**Background**

Farm workshops, gate makers and small repair shops turn steel bar into hooks, U-bolts, clamps and handles, a few at a time. Heating and hammering gives uneven bends, and a powered bender costs too much for this work. They need a hand-operated bar bender that bolts to the bench and bends the bar cold.

**Goals**

- Bend mild steel flat bar up to 8 x 32 mm and 5 x 50 mm, and round bar up to 10 mm.
- Offer inside radii from 15 to 34 mm in steps of 8 mm or less, through at least 180 degrees.
- Make square corners in flat bar up to 4 x 40 mm, with an inside radius of 3 mm or less.
- Repeat any chosen angle without measuring each piece.
- Let closed eyes come off undamaged, and change radius without tools.
- Need no more than 220 N at the hand on the largest bar.
- Take a 400 N heave at the end of a bend without permanent damage.

**Constraints**

- The bench has holes for four M14 bolts on a 190 mm square. The foot may cover 270 x 270 mm; the head may overhang it.
- The bar must run at least 120 mm above the bench, clear of other work.
- No part may reach more than 1.25 m from the bend in use, or 0.92 m between jobs.
- Mass with all tooling: 20 kg at most, so that one person can carry it.
- The workshop is unheated and damp. Oiling is by hand.
- Volume is 3,000 a year, at a works cost of 90 euros or less.
- The maker builds welded workshop equipment. Special tooling may cost 20,000 euros in all.

# The design

### What the bar asks for

An 8 x 32 mm bar in 235 N/mm² steel yields fully at 32 × 8² / 4 × 235 = 120 N m. The 5 x 50 bar needs 73 N m and 10 mm round 39 N m. Bar hardens round a tight radius and is often stronger than its grade, so I design for 185 N m.

With 15% friction, 220 N then needs a hand 185 × 1.15 / 220 = 0.97 m from the bend. The second load case is the 400 N heave at the end of a bend, against whatever sets the angle.

### Carrying the bar round a die

| Option | At the brief's limits | Result |
|---|---|---|
| Screw press, bar on two supports | 4 × 185 N m / 0.12 m = 6.2 kN, but the supports block a 180 degree bend | rejected |
| Geared turning head | lowers a hand force that a plain lever already meets; gears cost money | rejected |
| Lever carrying one die round another | 185 / 1.067 = 173 N before friction | chosen |

The centre die sets the radius, an anchor pin holds the bar's tail, and the lever carries a bending die round. All the pins are loose, so a radius change needs no tools. Lifting the centre pin frees a closed eye.

### Pins held at both ends

With the dies close together, the bending die presses the bar 23.6 mm from the bend and the anchor 16.5 mm from it: 185 / 23.6 = 7.8 kN and 185 / 16.5 = 11.2 kN. On a pin held only from below, and with the bar at mid-height, the anchor load acts 37 mm above the support: 11,200 × 37 / 373 mm³ = 1,110 N/mm², about the yield of hardened alloy steel. A thicker pin would use up the wall of the smallest die, which is 4.5 mm.

So frame and fork are both U-shaped and hold the hinge, anchor and bending-die pins above and below. With its load spread over a 50 mm high block, the anchor drops to 11,200 × (2 × 90 − 50) / 8 / 373 = about 490 N/mm². The hinge pin then carries up to 19 kN and reaches about 700; dies 63 and 38, closer still, make that 23 kN and about 790, which settles 42CrMo4, hardened and tempered to a yield near 1,100.

The heights stack up from the bar:

- Dies are 51 mm high for 50 mm bar, in a 56 mm fork gap.
- The fork is 76 mm high, in an 80 mm frame gap.
- Pins are 15.6 mm in 16 mm holes. The coat leaves 0.24 mm of play, so they drop in by hand.

### Seven dies, one row of holes

Frame and fork share a row of large holes: 0, 38.1, then every 22.2 mm. For radius bends the fork turns on its end hole and the bending die stands 60.3 mm away. Dies of 25, 32, 38, 45, 50, 63 and 76 mm give radii from 12.5 to 38 mm, and each serves as centre or bending die. Pairs such as 50 with 45 and 63 with 32 leave 4.8 mm beside 8 mm bar.

A square stop block slips on the anchor pin. Its off-centre bore gives faces at 15, 18, 22 and 25 mm. A support pin in the next hole lifts it clear of the fork's lower leg.

For square corners, a wedge with a 2 mm edge radius replaces the block. Its tail bears on the spacer between the frame's legs.

### A handle that shortens

A fixed lever within 0.92 m puts the hand at 0.87 m: 185 / 0.87 = 213 N, or about 245 N with 15% friction. That fails, so a 25 mm tube slides in a 32 mm tube and a clevis pin locks it. The handle reaches 829 mm pushed in and 1,118 mm drawn out.

At 400 N the outer tube sees 400 × 853 / 1,815 mm³ = 188 N/mm² at its weld. The inner tube sees 187 at the outer tube's mouth. S235 would leave a fifth of its yield in hand, so both are S355.

### Repeating an angle

A ring round the hinge has 17 holes, 16.2 degrees apart, for a drop-in stop pin. A heave puts 427 N m / 89 mm = 4.8 kN on that pin, so the ring is S355 too. A slotted plate bolted to the ring sets angles in between: its 30 mm of travel exceeds the 26.8 mm between holes.

### The stand

A 70 mm square tube, 98 mm high, brings the bar's lower edge to 136 mm above the bench. Heaving twists it to only 17 N/mm². Base and top plate are 6 mm; at 10 mm they would add 2.2 kg and use up the mass limit.

Three M10 fasteners hold the head. The long one passes through both frame legs, with a spacer between them so that tightening can't close the gap. Spacers 6 mm high under the head leave 3 mm below the long pins' tips.

### Making 3,000 a year

The cost aim decides the U-shapes. Bent flat bar needs one former per size. Three welded plates would add two seams per U, and a casting would add a pattern and more machining. The same aim rules out bearings: motion is slow and hand-oiled.

| Pieces | Material | Process | What it asks of the shape |
|---|---|---|---|
| Base, top plate, fine stop | S235 | laser cut | holes wider than the plate is thick |
| Index ring | S355 | laser cut, bevelled, countersunk, ground after welding | weld groove from below |
| Frame, fork | S235 | flat bar, the fork's stamped with its warning sign; bent, tips milled, legs drilled in line | holes clear of the bow |
| Post; handle tubes | S235; S355 | sawn, tubes drilled, outer tube's end milled | stock sizes |
| Hitch pins | 42CrMo4 | turned, hardened and tempered | radius under head |
| Support and stop pins | C45 | turned | one chucking |
| Dies; stop block | C45 | turned or drilled bar; milled | chamfered ends |
| Corner wedge | ductile iron | sand cast, drilled | 1 degree of draft |
| Spacers | S235 | drilled and parted | equal lengths |
| Pull loops | S235 wire | bent, closed in the pin | open ends |
| Grip | NBR | moulded | bore 1 mm under the tube |

Welded parts are powder coated; the rest is zinc plated or blackened, except the grip. Bolts, screws, nuts, washers, clevis pin and clip are bought.

### Putting it together

1. Weld the stand, the ring to the frame and the outer tube to the fork. Grind the ring flush and coat, then fill the fork's warning sign with yellow paint.
2. Set the small spacers and head on the stand, slide in the long spacer, and fit the three fasteners.
3. Push on the grip, slide in the inner tube, and fit clevis pin and clip.
4. Close the loops into the hitch pins.
5. Slide the fork into the frame, add the dies, and drop in the pins.

### Check against the brief

| Target | Verdict |
|---|---|
| Bar sizes | widths met, with a 56 mm gap; full-size bends to be tested |
| Radii 15 to 34 mm, steps up to 8 | met: 12.5 to 38 mm, largest step 6.5 |
| 180 degree bend | to be tested; estimated at up to 200 |
| Square corner, radius up to 3 mm | edge radius 2 mm; estimated 96 degrees before springback, to be tested |
| Repeatable at any angle | not met between the ring's holes: the slotted plate covers the steps, but a heave can shift it until it has its setting screw; at the holes, to be tested |
| Closed eyes, tool-free radius change | met: pins lift out |
| 220 N at the hand | to be tested; estimated at 200 N |
| 400 N heave | tubes at 188 of 355 N/mm²; ring, stop pin, fork bow, welds and head fasteners to be worked out and tested before release |
| Bench bolts, foot | met: 16 mm holes on 190 mm, foot 240 mm square |
| Bar height 120 mm | met: 136 mm |
| Reach 1.25 m and 0.92 m | met: 1.118 m and 0.829 m |
| 20 kg | met: 17 to 18 kg |
| Damp, hand oiling | coatings to be tested |
| 90 euros; 20,000 euros of tooling | not costed; bent flat bar, plain pin holes and stock tube serve both, but parts and tools must be priced before release |

These weaknesses remain:

- With the hinge pin further along the fork, the fork's tip can strike the anchor pin and cut the bend short, so the instructions must give the end hole for radius bends.
- In a square corner, the leg lying in the fork can be only about 135 mm long; the buyer has yet to be asked whether that is enough. If it isn't, the fork's legs must be longer.
- The slotted stop holds by friction, so heaves belong on the ring pin. Its bolt head stands 14.4 mm above the ring, 4.4 mm higher than the underside of a bar lying on the fork, so a long bar has to ride higher there. Between holes the heave still lands on the plate, which therefore needs, before release, a setting screw that bears on a ring pin and takes the 4.8 kN; the room for it has to be worked out, and the model doesn't have it yet.
- Paint will wear where the fork slides. Whether oil then keeps rust off in the damp is to be tested; if not, those faces need a tougher coat.
- There is no guard at the dies, as is usual on hand benders, so the swing must be kept clear. Fingers guiding a bar can be crushed there, so a warning triangle is stamped 0.5 mm deep in the fork's upper face, beside the dies and upright for whoever pulls the lever. The frame's upper leg passes 4 mm above it, so it doesn't wear away. The instructions must name the danger too. Whether warnings are enough stays open until the risks have been assessed; if they aren't, the dies need a guard.

design.py (build123d, millimetres) builds the pieces and their assembly, and ends with product, the parts list, where each made piece names the folder of its shop programs. Its other words: bodies: what moves as one, the first standing still; joins: how the copies of a body hold; joints: a tree, each at 0 in the pose drawn; after: joints that move first; holds_by: the pair that keeps a setting, or hand, or load; loose: taken away before the rest moves; flexible: thin and springy; stops: copies that meet at the end of a range; order: each copy with the way it comes from, and how far; show: about six seconds of the product at work; stands: false if it is held, hung or bolted down; mounted: what a wall, door or bench holds; comes_out: pulls right out; slack: loose by nature, but captive; beside: lies by the product; bends: pressed aside as the other moves; yearly: how many are made in a year; spec: the ratings, loads, sizes and flows of such a product; turn: leaves its place by turning.

FILE: design.py
"""Manual bench-top bar bender. The pivot is the z axis; the frame points to +x, the lever to -y."""
import math

from build123d import *


# Stand
PLATE_T = 6
BASE, BASE_CLIP, BASE_X = 240, 12, 76
BENCH_HOLE, BENCH_PITCH = 16, 190  # four 5/8 inch holes for the bench bolts
POST, POST_R, POST_H, POST_X = 70, 5, 98, 90
POST_WALL = 3
TOP_SIDE, TOP_CORNER_R = [(44, 50), (78, 72), (168, 24)], 4  # the top plate's corners on one side
VENT = 10  # in the base: it vents the post as it is welded shut, and drains it in the coating line

# Frame and fork: two straps with the same row of holes, measured from the end hole
STRAP_W, STRAP_T, STRAP_R = 50, 10, 1  # rolled flat bar, with its round edges
NOSE_R, NOSE_TAPER = 21, 24
PIN_HOLE, SMALL_HOLE = 16, 11
FIRST_HOLE, HOLE_PITCH = 38.1, 22.2
FRAME_GAP, FRAME_BOW = 80, 167  # between the legs; to the centre of the bow
FORK_GAP, FORK_BOW = 56, 176
MARK_R, MARK_LINE, MARK_DEPTH = 10, 1.5, 0.5  # warning triangle, stamped in the fork's flat bar and filled with yellow after the coat
MARK_BAR, MARK_BAR_Y, MARK_DOT_Y = 3.8, 1.6, -1.9  # its exclamation mark, from the triangle's centre

# Index ring and mounting
RING_OD, RING_ID = 215, 165
RING_PITCH, RING_STEPS = 16.2, 8  # degrees; stop holes to each side of the middle one
WELD_GAP, WELD_BEVEL = 0.1, 7  # at each end of the ring: room for the leg, and a 45 degree groove from below
BOLT_D, BOLT_HOLE, BOLT_X = 10, 11, 152  # M10, with clearance holes to ISO 273
BOLT_L, SCREW_L = 130, 40
SCREW_HEAD_D, SCREW_HEAD_H = 18.3, 5  # ISO 7046
SCREW_SUNK = 0.5  # the fork slides over the heads
RECESS_D, RECESS_TIP, RECESS_DEPTH, RECESS_W = 10, 3, 5, 1.8
HEX_AF, BOLT_HEAD_H, NUT_H = 16, 6.4, 8.4
WASHER_D, WASHER_BORE, WASHER_T = 20, 10.5, 2
LOCK_D, LOCK_W, LOCK_T, LOCK_SPLIT = 18.1, 3.5, 2.2, 0.5  # DIN 127 B, pressed flat
SPACER_D, SPACER_L = 25, FRAME_GAP - 0.2  # with the coat it fills the gap; the legs spring enough to take it
BUSH_D, BUSH_H = SPACER_D, 6  # mounting spacers, wide enough not to crush the coat

# Pins
PIN_PLAY = 0.4  # 0.24 is left in the coated holes, so that they drop in by hand
PIN_D, PIN_HEAD_D, PIN_HEAD_H = PIN_HOLE - PIN_PLAY, 20, 24
LONG_PIN_L, SHORT_PIN_L = 103, 75.5  # right through the frame; just short of the fork's sliding face
EYE_D, EYE_Z = 6, 11
SUPPORT_HEAD_D, SUPPORT_HEAD_H = 24, 12
STOP_D, STOP_HEAD_D, STOP_HEAD_H = SMALL_HOLE - 0.5, 16, 10  # the ring's holes are laser-cut and coated
SUPPORT_L, STOP_L = 9.5, 12  # their shanks; the fork passes under the support pin's
PIN_EDGE, PIN_LEAD, PIN_ROOT = 0.8, 1, 0.4
CENTRE_DEPTH = 2.5  # 60 degree centre hole in the hitch pins' tips
WIRE_D, LOOP_W, LOOP_H, LOOP_R = 4, 44, 62, 4  # the wire's middle line, to its sharp corners
LOOP_GAP = 1  # between the wire's ends inside the head

# Tooling. The large holes are counted from the end hole, which is 0; the lever is pulled clockwise.
# Radius bend: pivot in fork hole 0, bending die in fork hole 2, stop block in frame hole 2 on the support pin in hole 3.
# The fork's tip then clears every pin, and a ring stop can end the bend at any angle up to 200 degrees.
# Sharp bend, in flat bar to 4.8 x 50 or 6.35 x 32: bare pivot in fork hole 2, the 25 die in fork hole 0, the attachment in place of the stop block.
DIE_H, DIE_EDGE = 51, 1
CENTRE_DIE, BENDING_DIE = 50, 45
SPARE_DIES = [25, 32, 38, 63, 76]  # the rest of the set of seven
BLOCK, BLOCK_H, BLOCK_EDGE, BLOCK_OFFSET = 40, 50, 0.5, (2, 5)  # stop block, faces 15, 18, 22 and 25 from its bore
WEDGE = [(-58, 26), (-3, -18), (102, 17), (103, 26)]  # right-angle attachment, about its bore: edge, belly and tail
WEDGE_RADII = [2, 16, 2, 2]  # the first is the bend's inside radius
WEDGE_H, WEDGE_BOSS, WEDGE_TAIL_H, WEDGE_DRAFT = 51, 16, 18, 1  # it slopes down from the boss to the tail
FINE_W, FINE_TRAVEL, FINE_BOLT_L = 25, 30, 35  # fine stop: a slotted plate that is bolted on the ring and spans more than one pitch

OUTER_D, OUTER_WALL, OUTER_L = 32, 3, 430
INNER_D, INNER_OUT = 25, 185  # how far it stands out when pushed in
INNER_WALL, INNER_GAP = 2.5, 3  # pinned, it stands clear of the fork's bow
HANDLE_REACH = 1118  # 44 inches drawn out, from the fork's end hole
CLEVIS_D, CLEVIS_L, CLEVIS_HEAD_D, CLEVIS_HEAD_H = 6, 40, 10, 2  # ISO 2341 B
CLEVIS_EYE, CLEVIS_END = 1.6, 3.2
CLEVIS_HOLE, CLEVIS_BACK = 6.5, 22
CLIP_WIRE, CLIP_L = 1.2, 26
GRIP_L, GRIP_CAP_L, GRIP_END_T, GRIP_EDGE, GRIP_VENT = 102, 15, 4, 4, 9
GRIP_MOUTH_D, GRIP_BELLY_D, GRIP_NECK_D, GRIP_CAP_D = 30, 35.5, 31.5, 36
GRIP_BORE, GRIP_LEAD = INNER_D - 1, 1  # stretched onto the tube
RIBS, RIB_PITCH, RIB_GAP, RIB_FIRST, RIB_FLOOR = 15, 4.2, 2, 13, 15.6
MOUTH_GROOVES, MOUTH_GROOVE_R = [(2.5, 15.3), (5, 15.6)], 0.6

# Sizes that follow
FRAME_HOLES = [0] + [FIRST_HOLE + i * HOLE_PITCH for i in range(5)]
FORK_HOLES = FRAME_HOLES + [FRAME_HOLES[-1] + HOLE_PITCH]
FRAME_DRILLING = [(x, PIN_HOLE) for x in FRAME_HOLES] + [(FIRST_HOLE / 2, SMALL_HOLE), (BOLT_X, BOLT_HOLE)]
FORK_DRILLING = [(x, PIN_HOLE) for x in FORK_HOLES] + [(FIRST_HOLE / 2, SMALL_HOLE)]
MARK_AT = ((FORK_HOLES[4] + FORK_HOLES[5]) / 2, MARK_R / 2 + 2 - STRAP_W / 2)  # clear of the pins' heads
RING_R, RING_END = (RING_OD + RING_ID) / 4, STRAP_W / 2 + WELD_GAP
RING_PLACES = [Vector(-RING_R, 0).rotate(Axis.Z, i * RING_PITCH) for i in range(-RING_STEPS - 1, RING_STEPS + 2)]
STOP_HOLES, SCREWS = [(p.X, p.Y) for p in RING_PLACES[1:-1]], [(p.X, p.Y) for p in (RING_PLACES[0], RING_PLACES[-1])]
MOUNTS = [*SCREWS, (BOLT_X, 0)]
CSK_D = BOLT_D + 2 * (SCREW_HEAD_H + SCREW_SUNK)
FRAME_H, FORK_H = FRAME_GAP + 2 * STRAP_T, FORK_GAP + 2 * STRAP_T
TOP_Z = PLATE_T + POST_H
NUT_Z = TOP_Z - WASHER_T - LOCK_T
FRAME_Z = TOP_Z + PLATE_T + BUSH_H
FORK_Z, FRAME_TOP = FRAME_Z + STRAP_T, FRAME_Z + FRAME_H
HANDLE_Z = FORK_Z + FORK_H / 2

# The holes that the pins stand in, and what follows along the lever
PIVOT_AT, ROLLER_AT = FORK_HOLES[3], FORK_HOLES[6]
SUPPORT_AT, ANCHOR_AT, STOP_AT = FRAME_HOLES[1], FRAME_HOLES[4], STOP_HOLES[5]
ROLLER_Y = PIVOT_AT - ROLLER_AT
BOW_Y = PIVOT_AT - FORK_BOW - FORK_H / 2
MOUTH_Y = BOW_Y - OUTER_L
END_Y = MOUTH_Y - INNER_OUT
CLEVIS_Y, CLEVIS_Z = MOUTH_Y + CLEVIS_BACK, HANDLE_Z + OUTER_D / 2
CLIP_Z = CLEVIS_Z + CLEVIS_END - CLEVIS_L
INNER_L = OUTER_L - INNER_GAP + INNER_OUT - GRIP_END_T
DRAW_OUT = HANDLE_REACH - (PIVOT_AT - END_Y)
LOCK_HOLES = [OUTER_L - INNER_GAP - CLEVIS_BACK - out for out in (0, DRAW_OUT)]  # from the inner tube's hidden end
HITCH_PINS = [Location((0, 0, FRAME_TOP), (0, 0, -50)), Location((ANCHOR_AT, 0, FRAME_TOP), (0, 0, 158)),
              Location((0, ROLLER_Y, FORK_Z + FORK_H), (0, 0, -62))]
LOOPS = [pin * Location((0, 0, EYE_Z), (0, droop, 0)) for pin, droop in zip(HITCH_PINS, (12.5, 9.5, 13))]
SPARES_AT, BLOCK_AT = [(110, 225), (60, 210), (-15, 145), (85, 155), (0, 205)], (-10, 270)  # on the bench behind the stand
WEDGE_AT, FINE_AT = (145, 230, WEDGE[0][1]), (215, 155)  # likewise; the attachment lies on its back
FINE_Z = BOLT_HEAD_H + WASHER_T  # the fine stop stands on its bolt's head

UP = (Align.CENTER, Align.CENTER, Align.MIN)
DOWN = (Align.CENTER, Align.CENTER, Align.MAX)


def make_base_plate():
    with BuildPart() as plate:
        with BuildSketch() as outline:
            Rectangle(BASE, BASE)
            chamfer(outline.vertices(), BASE_CLIP)
        extrude(amount=PLATE_T)
        with GridLocations(BENCH_PITCH, BENCH_PITCH, 2, 2):
            Hole(BENCH_HOLE / 2)
        with Locations((POST_X - BASE_X, 0)):
            Hole(VENT / 2)
    return plate.part


def make_post():
    with BuildPart() as post:
        with BuildSketch():
            RectangleRounded(POST, POST, POST_R)
            RectangleRounded(POST - 2 * POST_WALL, POST - 2 * POST_WALL, POST_R - POST_WALL, mode=Mode.SUBTRACT)
        extrude(amount=POST_H)
    return post.part


def make_top_plate():
    with BuildPart() as plate:
        with BuildSketch() as outline:
            Polygon(*[(x, -y) for x, y in TOP_SIDE], *reversed(TOP_SIDE), align=None)
            fillet(outline.vertices(), TOP_CORNER_R)
        extrude(amount=PLATE_T)
        with Locations(*MOUNTS):
            Hole(BOLT_HOLE / 2)
    return plate.part


def nose(length):
    """One side of a strap's tip from above: where its taper leaves the round nose, and a point of the taper that far on."""
    tangent = math.atan2(STRAP_W / 2, NOSE_TAPER) + math.acos(NOSE_R / math.hypot(STRAP_W / 2, NOSE_TAPER))
    normal = Vector(math.cos(tangent), math.sin(tangent))
    return [(p.X, p.Y) for p in (normal * NOSE_R, normal * NOSE_R + Vector(normal.Y, -normal.X) * length)]


def u_strap(gap, bow, drilling):
    """Flat bar bent to a U, lying on one leg, with its end hole on the z axis."""
    height = gap + 2 * STRAP_T
    (x, y), (u, v) = nose(2 * bow)
    with BuildPart() as strap:
        with BuildSketch(Plane.XZ):
            with Locations((0, height / 2)):
                SlotCenterToCenter(2 * bow, height)
                SlotCenterToCenter(2 * bow, gap, mode=Mode.SUBTRACT)
        extrude(amount=STRAP_W / 2, both=True)
        fillet(strap.faces().filter_by(Plane.XZ).edges(), STRAP_R)
        with BuildSketch():
            with BuildLine():
                Polyline((x, -y), (u, -v), (u, v), (x, y))
                ThreePointArc((x, y), (-NOSE_R, 0), (x, -y))
            make_face()
        extrude(amount=height, dir=(0, 0, 1), mode=Mode.INTERSECT)
        for at, d in drilling:
            with Locations((at, 0)):
                Hole(d / 2)
    return strap.part


def make_frame():
    return u_strap(FRAME_GAP, FRAME_BOW, FRAME_DRILLING)


def make_fork():
    """The warning sign in its upper face is upright for whoever pulls the lever."""
    x, y = MARK_AT
    with BuildPart() as fork:
        add(u_strap(FORK_GAP, FORK_BOW, FORK_DRILLING))
        with BuildSketch(Plane.XY.offset(FORK_H)):
            with Locations((x, y)):
                for r, mode in (MARK_R, Mode.ADD), (MARK_R - 2 * MARK_LINE, Mode.SUBTRACT):
                    half = r * math.sqrt(3) / 2
                    Polygon((0, r), (-half, -r / 2), (half, -r / 2), align=None, mode=mode)
            with Locations((x, y + MARK_BAR_Y)):
                Rectangle(MARK_LINE, MARK_BAR)
            with Locations((x, y + MARK_DOT_Y)):
                Circle(MARK_LINE / 2)
        extrude(amount=-MARK_DEPTH, mode=Mode.SUBTRACT)
    return fork.part


def make_index_ring():
    """Open where the frame's lower leg is welded in."""
    with BuildPart() as ring:
        with BuildSketch():
            Circle(RING_OD / 2)
            Circle(RING_ID / 2, mode=Mode.SUBTRACT)
        extrude(amount=STRAP_T)
        with BuildSketch(Plane.YZ):
            side = [(RING_END + WELD_BEVEL, 0), (RING_END, WELD_BEVEL), (RING_END, STRAP_T)]
            Polygon(*side, *[(-y, z) for y, z in reversed(side)], align=None)
        extrude(amount=RING_OD, mode=Mode.SUBTRACT)
        with Locations(*STOP_HOLES):
            Hole(SMALL_HOLE / 2)
        with Locations(*[(x, y, STRAP_T) for x, y in SCREWS]):
            CounterSinkHole(BOLT_HOLE / 2, CSK_D / 2, counter_sink_angle=90)
    return ring.part


def sleeve(d, bore, length, edge=0):
    with BuildPart() as part:
        Cylinder(d / 2, length, align=UP)
        Hole(bore / 2)
        if edge:
            chamfer(part.edges().filter_by(GeomType.CIRCLE), edge)
    return part.part


def make_long_spacer():
    return sleeve(SPACER_D, BOLT_HOLE, SPACER_L)


def make_mounting_spacer():
    return sleeve(BUSH_D, BOLT_HOLE, BUSH_H)


def make_die(d):
    return sleeve(d, PIN_HOLE, DIE_H, DIE_EDGE)


def make_stop_block():
    with BuildPart() as block:
        Box(BLOCK, BLOCK, BLOCK_H, align=UP)
        with Locations(BLOCK_OFFSET):
            Hole(PIN_HOLE / 2)
        chamfer(block.edges().filter_by(Plane.XY), BLOCK_EDGE)
    return block.part


def wedge_casting():
    """Its flat back faces +y; top and underside have draft from the height of the edge."""
    (edge, back), end = WEDGE[0], WEDGE[-1][0] + 1
    side = [(edge, 0), (end, 0), (end, WEDGE_TAIL_H), (WEDGE_BOSS, WEDGE_H), (edge, WEDGE_H)]
    with BuildPart() as wedge:
        with BuildSketch(Plane.XZ.offset(-back)):
            Polygon(*side, align=None)
        extrude(amount=2 * back, taper=WEDGE_DRAFT)
        with BuildSketch() as outline:
            Polygon(*WEDGE, align=None)
            for corner, radius in zip(WEDGE, WEDGE_RADII):
                fillet(outline.vertices().sort_by_distance(corner)[0], radius)
        extrude(amount=WEDGE_H, mode=Mode.INTERSECT)
    return wedge.part


def make_angle_attachment():
    """The strip is folded over its edge; its tail bears on the long spacer."""
    with BuildPart() as wedge:
        add(wedge_casting())
        Hole(PIN_HOLE / 2)
    return wedge.part


def make_fine_stop():
    with BuildPart() as stop:
        with BuildSketch():
            SlotCenterToCenter(FINE_TRAVEL, FINE_W)
            SlotCenterToCenter(FINE_TRAVEL, BOLT_HOLE, mode=Mode.SUBTRACT)
        extrude(amount=PLATE_T)
    return stop.part


def headed_pin(d, length, head_d, head_h):
    """The head stands on z = 0, the shank hangs below."""
    with BuildPart() as pin:
        Cylinder(head_d / 2, head_h, align=UP)
        Cylinder(d / 2, length, align=DOWN)
        tip, shoulder, top = pin.edges().filter_by(GeomType.CIRCLE).group_by(Axis.Z)
        chamfer(top, PIN_EDGE)
        chamfer(tip, PIN_LEAD)
        fillet(shoulder.sort_by(SortBy.RADIUS)[0], PIN_ROOT)
    return pin.part


def hitch_pin(length):
    with BuildPart() as pin:
        add(headed_pin(PIN_D, length, PIN_HEAD_D, PIN_HEAD_H))
        with Locations(Location((0, 0, EYE_Z), (90, 0, 0))):
            Hole(EYE_D / 2)
        with Locations((0, 0, -length)):
            Cone(CENTRE_DEPTH * math.tan(math.radians(30)), 0, CENTRE_DEPTH, align=UP, mode=Mode.SUBTRACT)
    return pin.part


def make_long_hitch_pin():
    return hitch_pin(LONG_PIN_L)


def make_short_hitch_pin():
    return hitch_pin(SHORT_PIN_L)


def make_support_pin():
    return headed_pin(PIN_D, SUPPORT_L, SUPPORT_HEAD_D, SUPPORT_HEAD_H)


def make_stop_pin():
    return headed_pin(STOP_D, STOP_L, STOP_HEAD_D, STOP_HEAD_H)


def make_pull_loop():
    """Its ends lie on the y axis, its point on +x."""
    with BuildPart() as loop:
        with BuildLine() as wire:
            FilletPolyline((0, LOOP_GAP / 2), (0, LOOP_W / 2), (LOOP_H, 0), (0, -LOOP_W / 2), (0, -LOOP_GAP / 2), radius=LOOP_R)
        with BuildSketch(Plane((0, LOOP_GAP / 2, 0), z_dir=(0, 1, 0))):
            Circle(WIRE_D / 2)
        sweep(path=wire.line)
    return loop.part


def make_outer_tube():
    """Along +x from the crown of the fork's bow, to which its end is notched."""
    with BuildPart() as tube:
        with BuildSketch(Plane.YZ.offset(OUTER_L)):
            Circle(OUTER_D / 2)
            Circle(OUTER_D / 2 - OUTER_WALL, mode=Mode.SUBTRACT)
        extrude(amount=-OUTER_L - STRAP_T)
        with Locations(Location((-FORK_H / 2, 0, 0), (90, 0, 0))):
            Cylinder(FORK_H / 2, STRAP_W, mode=Mode.SUBTRACT)
        with Locations((OUTER_L - CLEVIS_BACK, 0)):
            Hole(CLEVIS_HOLE / 2)
    return tube.part


def make_inner_tube():
    with BuildPart() as tube:
        with BuildSketch(Plane.YZ):
            Circle(INNER_D / 2)
            Circle(INNER_D / 2 - INNER_WALL, mode=Mode.SUBTRACT)
        extrude(amount=INNER_L)
        with Locations(*[(x, 0) for x in LOCK_HOLES]):
            Hole(CLEVIS_HOLE / 2)
    return tube.part


def grip_outside():
    """Along +x from its mouth: a barrel with four ribbed fields, and a flared cap."""
    neck = (GRIP_L - GRIP_CAP_L, GRIP_NECK_D / 2)
    with BuildPart() as grip:
        with BuildSketch() as half:
            with BuildLine():
                ThreePointArc((0, GRIP_MOUTH_D / 2), (neck[0] / 2, GRIP_BELLY_D / 2), neck)
                Polyline(neck, (GRIP_L, GRIP_CAP_D / 2), (GRIP_L, 0), (0, 0), (0, GRIP_MOUTH_D / 2))
            make_face()
            fillet(half.vertices().group_by(Axis.X)[-1].sort_by(Axis.Y)[-1], GRIP_EDGE)
            with Locations(*MOUTH_GROOVES):
                Circle(MOUTH_GROOVE_R, mode=Mode.SUBTRACT)
        revolve(axis=Axis.X)
        with BuildSketch(*[Plane.YZ.offset(RIB_FIRST + i * RIB_PITCH) for i in range(RIBS)]):
            Circle(GRIP_BELLY_D)
            Rectangle(2 * RIB_FLOOR, 2 * RIB_FLOOR, rotation=45, mode=Mode.SUBTRACT)
        extrude(amount=RIB_GAP, mode=Mode.SUBTRACT)
    return grip.part


def grip_inside():
    with BuildPart() as room:
        for d, length in (GRIP_BORE, GRIP_L - GRIP_END_T), (GRIP_VENT, GRIP_L):
            with BuildSketch(Plane.YZ):
                Circle(d / 2)
            extrude(amount=length)
        with Locations(Plane.YZ):
            Cone(GRIP_BORE / 2 + GRIP_LEAD, GRIP_BORE / 2, GRIP_LEAD, align=UP)
    return room.part


def make_grip():
    with BuildPart() as grip:
        add(grip_outside())
        add(grip_inside(), mode=Mode.SUBTRACT)
    return grip.part


def hexagon(height):
    """With a 30 degree chamfer on top."""
    with BuildPart() as part:
        with BuildSketch():
            RegularPolygon(HEX_AF / 2, 6, major_radius=False)
        extrude(amount=height)
        Cone(HEX_AF / 2 + height * math.sqrt(3), HEX_AF / 2, height, align=UP, mode=Mode.INTERSECT)
    return part.part


def hexagon_bolt(length):
    with BuildPart() as bolt:
        add(hexagon(BOLT_HEAD_H))
        Cylinder(BOLT_D / 2, length, align=DOWN)
    return bolt.part


def make_bolt():
    return hexagon_bolt(BOLT_L)


def make_fine_stop_bolt():
    return hexagon_bolt(FINE_BOLT_L)


def make_nut():
    with BuildPart() as nut:
        add(hexagon(NUT_H))
        Hole(BOLT_D / 2)
    return nut.part


def make_washer():
    return sleeve(WASHER_D, WASHER_BORE, WASHER_T)


def make_lock_washer():
    with BuildPart() as washer:
        add(sleeve(LOCK_D, LOCK_D - 2 * LOCK_W, LOCK_T))
        with Locations(Location((LOCK_D / 2, 0, LOCK_T / 2), (30, 0, 0))):
            Box(LOCK_D / 2, LOCK_SPLIT, 4 * LOCK_T, mode=Mode.SUBTRACT)
    return washer.part


def make_countersunk_screw():
    with BuildPart() as screw:
        Cylinder(BOLT_D / 2, SCREW_L, align=DOWN)
        Cone(BOLT_D / 2, BOLT_D / 2 + SCREW_HEAD_H, SCREW_HEAD_H, align=DOWN)
        Cylinder(SCREW_HEAD_D / 2, SCREW_L, align=DOWN, mode=Mode.INTERSECT)
        with BuildSketch(Plane.XZ, Plane.YZ):
            Polygon((-RECESS_D / 2, 0), (-RECESS_TIP / 2, -RECESS_DEPTH), (RECESS_TIP / 2, -RECESS_DEPTH), (RECESS_D / 2, 0), align=None)
        extrude(amount=RECESS_W / 2, both=True, mode=Mode.SUBTRACT)
    return screw.part


def make_clevis_pin():
    with BuildPart() as pin:
        Cylinder(CLEVIS_D / 2, CLEVIS_L, align=DOWN)
        Cylinder(CLEVIS_HEAD_D / 2, CLEVIS_HEAD_H, align=UP)
        rims = pin.edges().filter_by(GeomType.CIRCLE).sort_by(Axis.Z)
        chamfer([rims[0], rims[-1]], PIN_EDGE)
        with Locations(Location((0, 0, CLEVIS_END - CLEVIS_L), (0, 90, 0))):
            Hole(CLEVIS_EYE / 2)
    return pin.part


def make_r_clip():
    """The straight leg lies on the x axis, the other goes round the pin."""
    hold = (CLEVIS_D + CLIP_WIRE) / 2 + 0.05
    eye, bend, y = 2.4 * CLIP_WIRE, 2 * CLIP_WIRE, 3.2 * CLIP_WIRE
    x = math.sqrt((hold + bend) ** 2 - y ** 2)
    back = -x - math.sqrt((bend + eye) ** 2 - (y - eye) ** 2)
    f, g = eye / (eye + bend), hold / (hold + bend)
    tip = CLIP_L + back - eye - CLIP_WIRE / 2
    with BuildPart() as clip:
        with BuildLine() as wire:
            Line((tip, 0), (back, 0))
            arc = TangentArc((back, 0), (back - f * (x + back), eye + f * (y - eye)), tangent=(-1, 0))
            for end in (-g * x, g * y), (g * x, g * y), (x + 0.77 * bend, y - 0.64 * bend):
                arc = TangentArc(arc @ 1, end, tangent=arc % 1)
        with BuildSketch(Plane.YZ.offset(tip)):
            Circle(CLIP_WIRE / 2)
        sweep(path=wire.line)
    return clip.part


def along_lever(y, z=HANDLE_Z):
    return Location((0, y, z), (0, 0, -90))


if __name__ == "__main__":
    long_pin, loop, bush = make_long_hitch_pin(), make_pull_loop(), make_mounting_spacer()
    screw, washer, lock, nut = make_countersunk_screw(), make_washer(), make_lock_washer(), make_nut()
    assembly = Compound(children=[
        Location((BASE_X, 0, 0)) * make_base_plate(),  # Base plate-1
        Location((POST_X, 0, PLATE_T)) * make_post(),  # Post-1
        Location((0, 0, TOP_Z)) * make_top_plate(),  # Top plate-1
        *[Location((x, y, TOP_Z + PLATE_T)) * bush for x, y in MOUNTS],  # Mounting spacer
        Location((0, 0, FRAME_Z)) * make_frame(),  # Frame-1
        Location((0, 0, FRAME_Z)) * make_index_ring(),  # Index ring-1
        Location((BOLT_X, 0, FORK_Z)) * make_long_spacer(),  # Long spacer-1
        Location((BOLT_X, 0, FRAME_TOP), (0, 0, 30)) * make_bolt(),  # Bolt-1
        *[Location((x, y, FORK_Z - SCREW_SUNK)) * screw for x, y in SCREWS],  # Countersunk screw
        *[Location((x, y, TOP_Z - WASHER_T)) * washer for x, y in MOUNTS],  # Washer
        *[Location((x, y, NUT_Z)) * lock for x, y in MOUNTS],  # Lock washer
        *[Location((x, y, NUT_Z), (180, 0, 0)) * nut for x, y in MOUNTS],  # Nut
        along_lever(PIVOT_AT, FORK_Z) * make_fork(),  # Fork-1
        along_lever(BOW_Y) * make_outer_tube(),  # Outer tube-1
        along_lever(BOW_Y - INNER_GAP) * make_inner_tube(),  # Inner tube-1
        along_lever(END_Y + GRIP_L) * make_grip(),  # Grip-1
        along_lever(CLEVIS_Y, CLEVIS_Z) * make_clevis_pin(),  # Clevis pin-1
        along_lever(CLEVIS_Y, CLIP_Z) * make_r_clip(),  # R-clip-1
        *[place * long_pin for place in HITCH_PINS[:2]],  # Long hitch pin
        HITCH_PINS[2] * make_short_hitch_pin(),  # Short hitch pin-1
        *[place * loop for place in LOOPS],  # Pull loop
        Location((SUPPORT_AT, 0, FRAME_TOP)) * make_support_pin(),  # Support pin-1
        Location((*STOP_AT, FORK_Z)) * make_stop_pin(),  # Stop pin-1
        Location((0, 0, FORK_Z + STRAP_T)) * make_die(CENTRE_DIE),  # Die 50-1
        Location((0, ROLLER_Y, FORK_Z + STRAP_T)) * make_die(BENDING_DIE),  # Die 45-1
        Location(SPARES_AT[0]) * make_die(SPARE_DIES[0]),  # Die 25-1
        Location(SPARES_AT[1]) * make_die(SPARE_DIES[1]),  # Die 32-1
        Location(SPARES_AT[2]) * make_die(SPARE_DIES[2]),  # Die 38-1
        Location(SPARES_AT[3]) * make_die(SPARE_DIES[3]),  # Die 63-1
        Location(SPARES_AT[4]) * make_die(SPARE_DIES[4]),  # Die 76-1
        Location(BLOCK_AT) * make_stop_block(),  # Stop block-1
        Location(WEDGE_AT, (-90, 90, 0)) * make_angle_attachment(),  # Angle attachment-1
        Location((*FINE_AT, FINE_Z), (0, 0, 90)) * make_fine_stop(),  # Fine stop-1
        Location((*FINE_AT, BOLT_HEAD_H), (180, 0, 0)) * make_fine_stop_bolt(),  # Fine stop bolt-1
        *[Location((*FINE_AT, z)) * washer for z in (BOLT_HEAD_H, FINE_Z + PLATE_T)],  # Washer
        Location((*FINE_AT, FINE_Z + PLATE_T + WASHER_T)) * nut,  # Nut-4
    ])

BLUE, BLACK, ZINC = "#0a6fbe paint", "blackened steel", "zinc steel"
S235, S355, C45 = "mild steel S235", "structural steel S355", "steel C45"
X, Y, Z, MINUS_X, MINUS_Y, MINUS_Z = [1, 0, 0], [0, 1, 0], [0, 0, 1], [-1, 0, 0], [0, -1, 0], [0, 0, -1]
SPARES = [f"Die {d}-1" for d in SPARE_DIES] + ["Stop block-1", "Angle attachment-1"]
FINE_STOP = ["Fine stop bolt-1", "Washer-4", "Fine stop-1", "Washer-5", "Nut-4"]
PINS = ["Long hitch pin-1", "Long hitch pin-2", "Short hitch pin-1"]
SWING, UNCLIP, UNPIN = [-237, 46], 25, CLEVIS_L + 2
LIFT, STOP_LIFT = LONG_PIN_L + 5, FRAME_H + 2 * PIN_HEAD_H

# Rated work: 8 x 32 mild steel as it hardens round the 50 die, at its worst, with bending die and stop block as close as they go (N, N mm)
HAND_FORCE, BEND_MOMENT, BAR_T = 200, 185000, 8
DIE_FORCE, BLOCK_FORCE = (BEND_MOMENT / math.sqrt(FRAME_HOLES[2] ** 2 - (CENTRE_DIE / 2 + BAR_T + reach) ** 2)
                          for reach in (BENDING_DIE / 2, BLOCK / 2 + max(BLOCK_OFFSET)))
# Each presses its pin away from the pivot, and so far aside that it carries the bending moment
ON_ROLLER = Vector(0, -DIE_FORCE).rotate(Axis.Z, math.degrees(math.asin(BEND_MOMENT / DIE_FORCE / -ROLLER_Y)))
ON_ANCHOR = Vector(BLOCK_FORCE, 0).rotate(Axis.Z, -math.degrees(math.asin(BEND_MOMENT / BLOCK_FORCE / ANCHOR_AT)))


def made(material, finish, *names, **more):
    return {name: {"folder": name.lower().replace(" ", "_"), "material": material, "finish": finish, **more} for name in names}


def put(copies, way, travel):
    return {"put": [copies] if isinstance(copies, str) else copies, "from": way, "travel": travel}


def load(copy, force, x, y):
    return {"on": copy, "newtons": round(force.length), "way": list(force.normalized()), "at": [x, y, HANDLE_Z]}


def several(name, count):
    return [f"{name}-{i + 1}" for i in range(count)]


def looped(i):
    """One end of the open loop is hooked into the pin's eye, then the other leg is squeezed in."""
    path = [list(LOOPS[i].y_axis.direction * (PIN_HEAD_D + LOOP_GAP) / 2), list(LOOPS[i].x_axis.direction * 30)]
    return {"group": f"pin {i + 1}", "steps": [{"put": [PINS[i]]}, {"put": [f"Pull loop-{i + 1}"], "path": path}]}


product = {
    "name": "Manual bench-top bar bender",
    "yearly": 3000,
    "pieces": {
        **made(S235, BLUE, "Base plate", "Post", "Top plate", "Frame", "Fork"),
        **made(S355, BLUE, "Index ring", "Outer tube"),  # these and the inner tube take a heave against the ring stop
        **made(S355, ZINC, "Inner tube"),
        **made(S235, BLACK, "Long spacer", "Mounting spacer"),
        **made(S235, ZINC, "Fine stop"),
        **made("rubber NBR", "black rubber", "Grip"),
        **made("alloy steel 42CrMo4", BLACK, "Long hitch pin", "Short hitch pin"),  # hardened and tempered
        **made(C45, BLACK, "Support pin", "Stop pin", "Stop block"),
        **made("ductile iron", BLACK, "Angle attachment"),
        **made(S235, BLACK, "Pull loop", set=True),
        **made(C45, ZINC, *[f"Die {d}" for d in (CENTRE_DIE, BENDING_DIE, *SPARE_DIES)]),
        "Bolt": {"bought": f"ISO4017 M{BOLT_D}x{BOLT_L}", "finish": ZINC},
        "Fine stop bolt": {"bought": f"ISO4017 M{BOLT_D}x{FINE_BOLT_L}", "finish": ZINC},
        "Countersunk screw": {"bought": f"countersunk screw ISO7046 M{BOLT_D}x{SCREW_L}, cross recess, 8.8", "material": "steel", "finish": ZINC, "grams": 26,
                              "threads": [{"male": True, "d": BOLT_D, "pitch": 1.5, "from": [0, 0, -SCREW_HEAD_H], "to": [0, 0, -SCREW_L]}]},
        "Washer": {"bought": f"ISO7089 M{BOLT_D}", "finish": ZINC},
        "Lock washer": {"bought": "spring lock washer M10, DIN 127 B, 10.2 x 18.1 x 2.2", "material": "zinc steel", "finish": ZINC, "grams": 2.6},
        "Nut": {"bought": f"ISO4032 M{BOLT_D}", "finish": ZINC},
        "Clevis pin": {"bought": f"clevis pin ISO2341 B {CLEVIS_D} x {CLEVIS_L}, {CLEVIS_EYE} mm cross hole, zinc-plated",
                       "material": "free-cutting steel", "finish": ZINC, "grams": 10},
        "R-clip": {"bought": f"hairpin R-clip {CLIP_WIRE} x {CLIP_L}, for a {CLEVIS_D} mm pin, zinc-plated", "material": "spring steel", "finish": ZINC, "grams": 0.5, "flexible": True},
    },
    "bodies": {
        "frame": ["Base plate-1"],
        "lever": ["Fork-1", "Outer tube-1", "Short hitch pin-1"],
        "extension": ["Inner tube-1", "Grip-1"],
        "clevis pin": ["Clevis pin-1"], "clip": ["R-clip-1"],
        "centre die": ["Die 50-1"], "bending die": ["Die 45-1"],
        "anchor pin": ["Long hitch pin-2"], "ring stop": ["Stop pin-1"],
        **{f"loop {i + 1}": [f"Pull loop-{i + 1}"] for i in range(3)},
    },
    "joins": [
        # MIG fillets of 5 mm leg all round, made in jigs before the coat; the beads are not drawn
        ["Post-1", "Base plate-1", "weld"], ["Top plate-1", "Post-1", "weld"], ["Outer tube-1", "Fork-1", "weld"],
        ["Index ring-1", "Frame-1", "weld"],  # in a jig; the grooves are filled from below, then the top is sealed and ground flush for the fork
        ["Grip-1", "Inner tube-1", "press"],  # the rubber is stretched over the tube
        # These three hang by their heads, and also lift out to go into other holes
        ["Long hitch pin-1", "Frame-1", "rests"], ["Support pin-1", "Frame-1", "rests"], ["Short hitch pin-1", "Fork-1", "rests"],
    ],
    "joints": [
        # Pinned as drawn, the fork's tip meets the ring stop at 24 degrees and the anchor pin at -78. For the full swing the stop is
        # taken away, and the bare anchor pin is lifted, carried one hole out with a quarter turn, and dropped in again.
        {"name": "anchor", "type": "turn-slide", "on": "frame", "moves": "anchor pin", "at": [ANCHOR_AT + HOLE_PITCH / 2, -HOLE_PITCH / 2, FRAME_TOP], "axis": Z,
         "range": {"slide": [0, LIFT], "turn": [-90, 0]}, "after": {"anchor.slide": LIFT}, "comes_out": True, "holds_by": "hand"},
        {"name": "stop", "type": "slide", "on": "frame", "moves": "ring stop", "at": [*STOP_AT, FORK_Z], "axis": Z, "range": [0, STOP_LIFT], "loose": True},
        # The swing ends where the short pin's drooping loop meets the frame; with the loop turned aside, its head stops it at -238 and 58
        {"name": "swing", "type": "hinge", "on": "frame", "moves": "lever", "at": [0, 0, HANDLE_Z], "axis": Z, "range": SWING, "after": {"anchor.turn": -90}, "holds_by": "hand"},
        {"name": "centre roll", "type": "hinge", "on": "frame", "moves": "centre die", "at": [0, 0, HANDLE_Z], "axis": Z},
        {"name": "roll", "type": "hinge", "on": "lever", "moves": "bending die", "at": [0, ROLLER_Y, HANDLE_Z], "axis": Z},
        {"name": "unclip", "type": "slide", "on": "clevis pin", "moves": "clip", "at": [0, CLEVIS_Y, CLIP_Z], "axis": Y, "range": [0, UNCLIP], "comes_out": True},
        {"name": "unpin", "type": "slide", "on": "lever", "moves": "clevis pin", "at": [0, CLEVIS_Y, CLEVIS_Z], "axis": Z, "range": [0, UNPIN], "comes_out": True,
         "after": {"unclip": UNCLIP}, "holds_by": "hand"},
        {"name": "extend", "type": "slide", "on": "lever", "moves": "extension", "at": [0, MOUTH_Y, HANDLE_Z], "axis": MINUS_Y, "range": [-INNER_GAP, OUTER_L], "comes_out": True,
         "after": {"unclip": UNCLIP, "unpin": UNPIN}, "holds_by": ["Clevis pin-1", "Inner tube-1"]},
        *[{"name": f"loop {i + 1}", "type": "hinge", "on": body, "moves": f"loop {i + 1}", "at": list(LOOPS[i].position), "axis": list(LOOPS[i].y_axis.direction), "slack": True}
          for i, body in enumerate(["frame", "anchor pin", "lever"])],
    ],
    "stops": [{"joint": "anchor.slide", "at": 0, "between": ["Long hitch pin-2", "Frame-1"]}],
    "bends": [["R-clip-1", "Clevis pin-1"]],  # its bowed leg springs open over the pin
    "order": [
        {"put": ["Base plate-1"]}, put("Post-1", Z, 20), put("Top plate-1", Z, 20),
        put(several("Mounting spacer", 3), Z, 20),
        {"group": "head", "steps": [{"put": ["Frame-1"]}, put("Index ring-1", MINUS_Z, 30)]}, put("@head", Z, 30),
        put("Long spacer-1", Y, 60), put("Bolt-1", Z, BOLT_L + 10), put(several("Countersunk screw", 2), Z, SCREW_L + 10),
        put(several("Washer", 3), MINUS_Z, 30), put(several("Lock washer", 3), MINUS_Z, 30), put(several("Nut", 3), MINUS_Z, 30),
        {"group": "lever", "steps": [
            {"put": ["Fork-1"]}, put("Outer tube-1", MINUS_Y, 30),
            {"group": "extension", "steps": [{"put": ["Inner tube-1"]}, put("Grip-1", MINUS_Y, GRIP_L)]}, put("@extension", MINUS_Y, OUTER_L + 10),
            put("Clevis pin-1", Z, CLEVIS_L + 10), put("R-clip-1", Y, 30)]},
        put("@lever", MINUS_X, 150), put(["Die 50-1", "Die 45-1"], MINUS_X, 150),
        looped(0), put("@pin 1", Z, LONG_PIN_L + 10), looped(2), put("@pin 3", Z, SHORT_PIN_L + 30),
        put("Support pin-1", Z, 40), looped(1), put("@pin 2", Z, LONG_PIN_L + 10), put("Stop pin-1", Z, 30),
        put(SPARES, Z, DIE_H),
        {"group": "fine stop", "steps": [{"put": FINE_STOP[:1]}, *[put(copy, Z, FINE_BOLT_L) for copy in FINE_STOP[1:]]]}, put("@fine stop", Z, DIE_H),
    ],
    "show": [
        {"move": {"unclip": UNCLIP}, "seconds": 0.2}, {"move": {"unpin": UNPIN}, "seconds": 0.3},
        {"move": {"extend": DRAW_OUT}, "seconds": 0.6},
        {"move": {"unpin": 0}, "seconds": 0.3}, {"move": {"unclip": 0}, "seconds": 0.2},
        {"move": {"anchor.slide": LIFT, "stop": STOP_LIFT}, "seconds": 0.4}, {"move": {"anchor.turn": -90}, "seconds": 0.3}, {"move": {"anchor.slide": 0}, "seconds": 0.4},
        {"move": {"swing": -220, "roll": -320}, "seconds": 2.6},
        {"move": {"swing": 0, "roll": 0}, "seconds": 1.4},
    ],
    "stands": False, "mounted": ["Base plate-1"], "beside": SPARES + FINE_STOP,
    "spec": {
        "grams": 17000,
        "mates": [["Base plate-1", f"holes {BENCH_PITCH}"]],
        "work": [{"drive": "swing", "by": "arm", "out": "swing", "travel": 200, "newtons": BEND_MOMENT}],
        "loads": [{"joint": "swing", "newtons": HAND_FORCE}, load("Long hitch pin-2", ON_ANCHOR, ANCHOR_AT, 0),
                  load("Die 45-1", ON_ROLLER, 0, ROLLER_Y), load("Die 50-1", -ON_ANCHOR - ON_ROLLER, 0, 0)],
    },
}
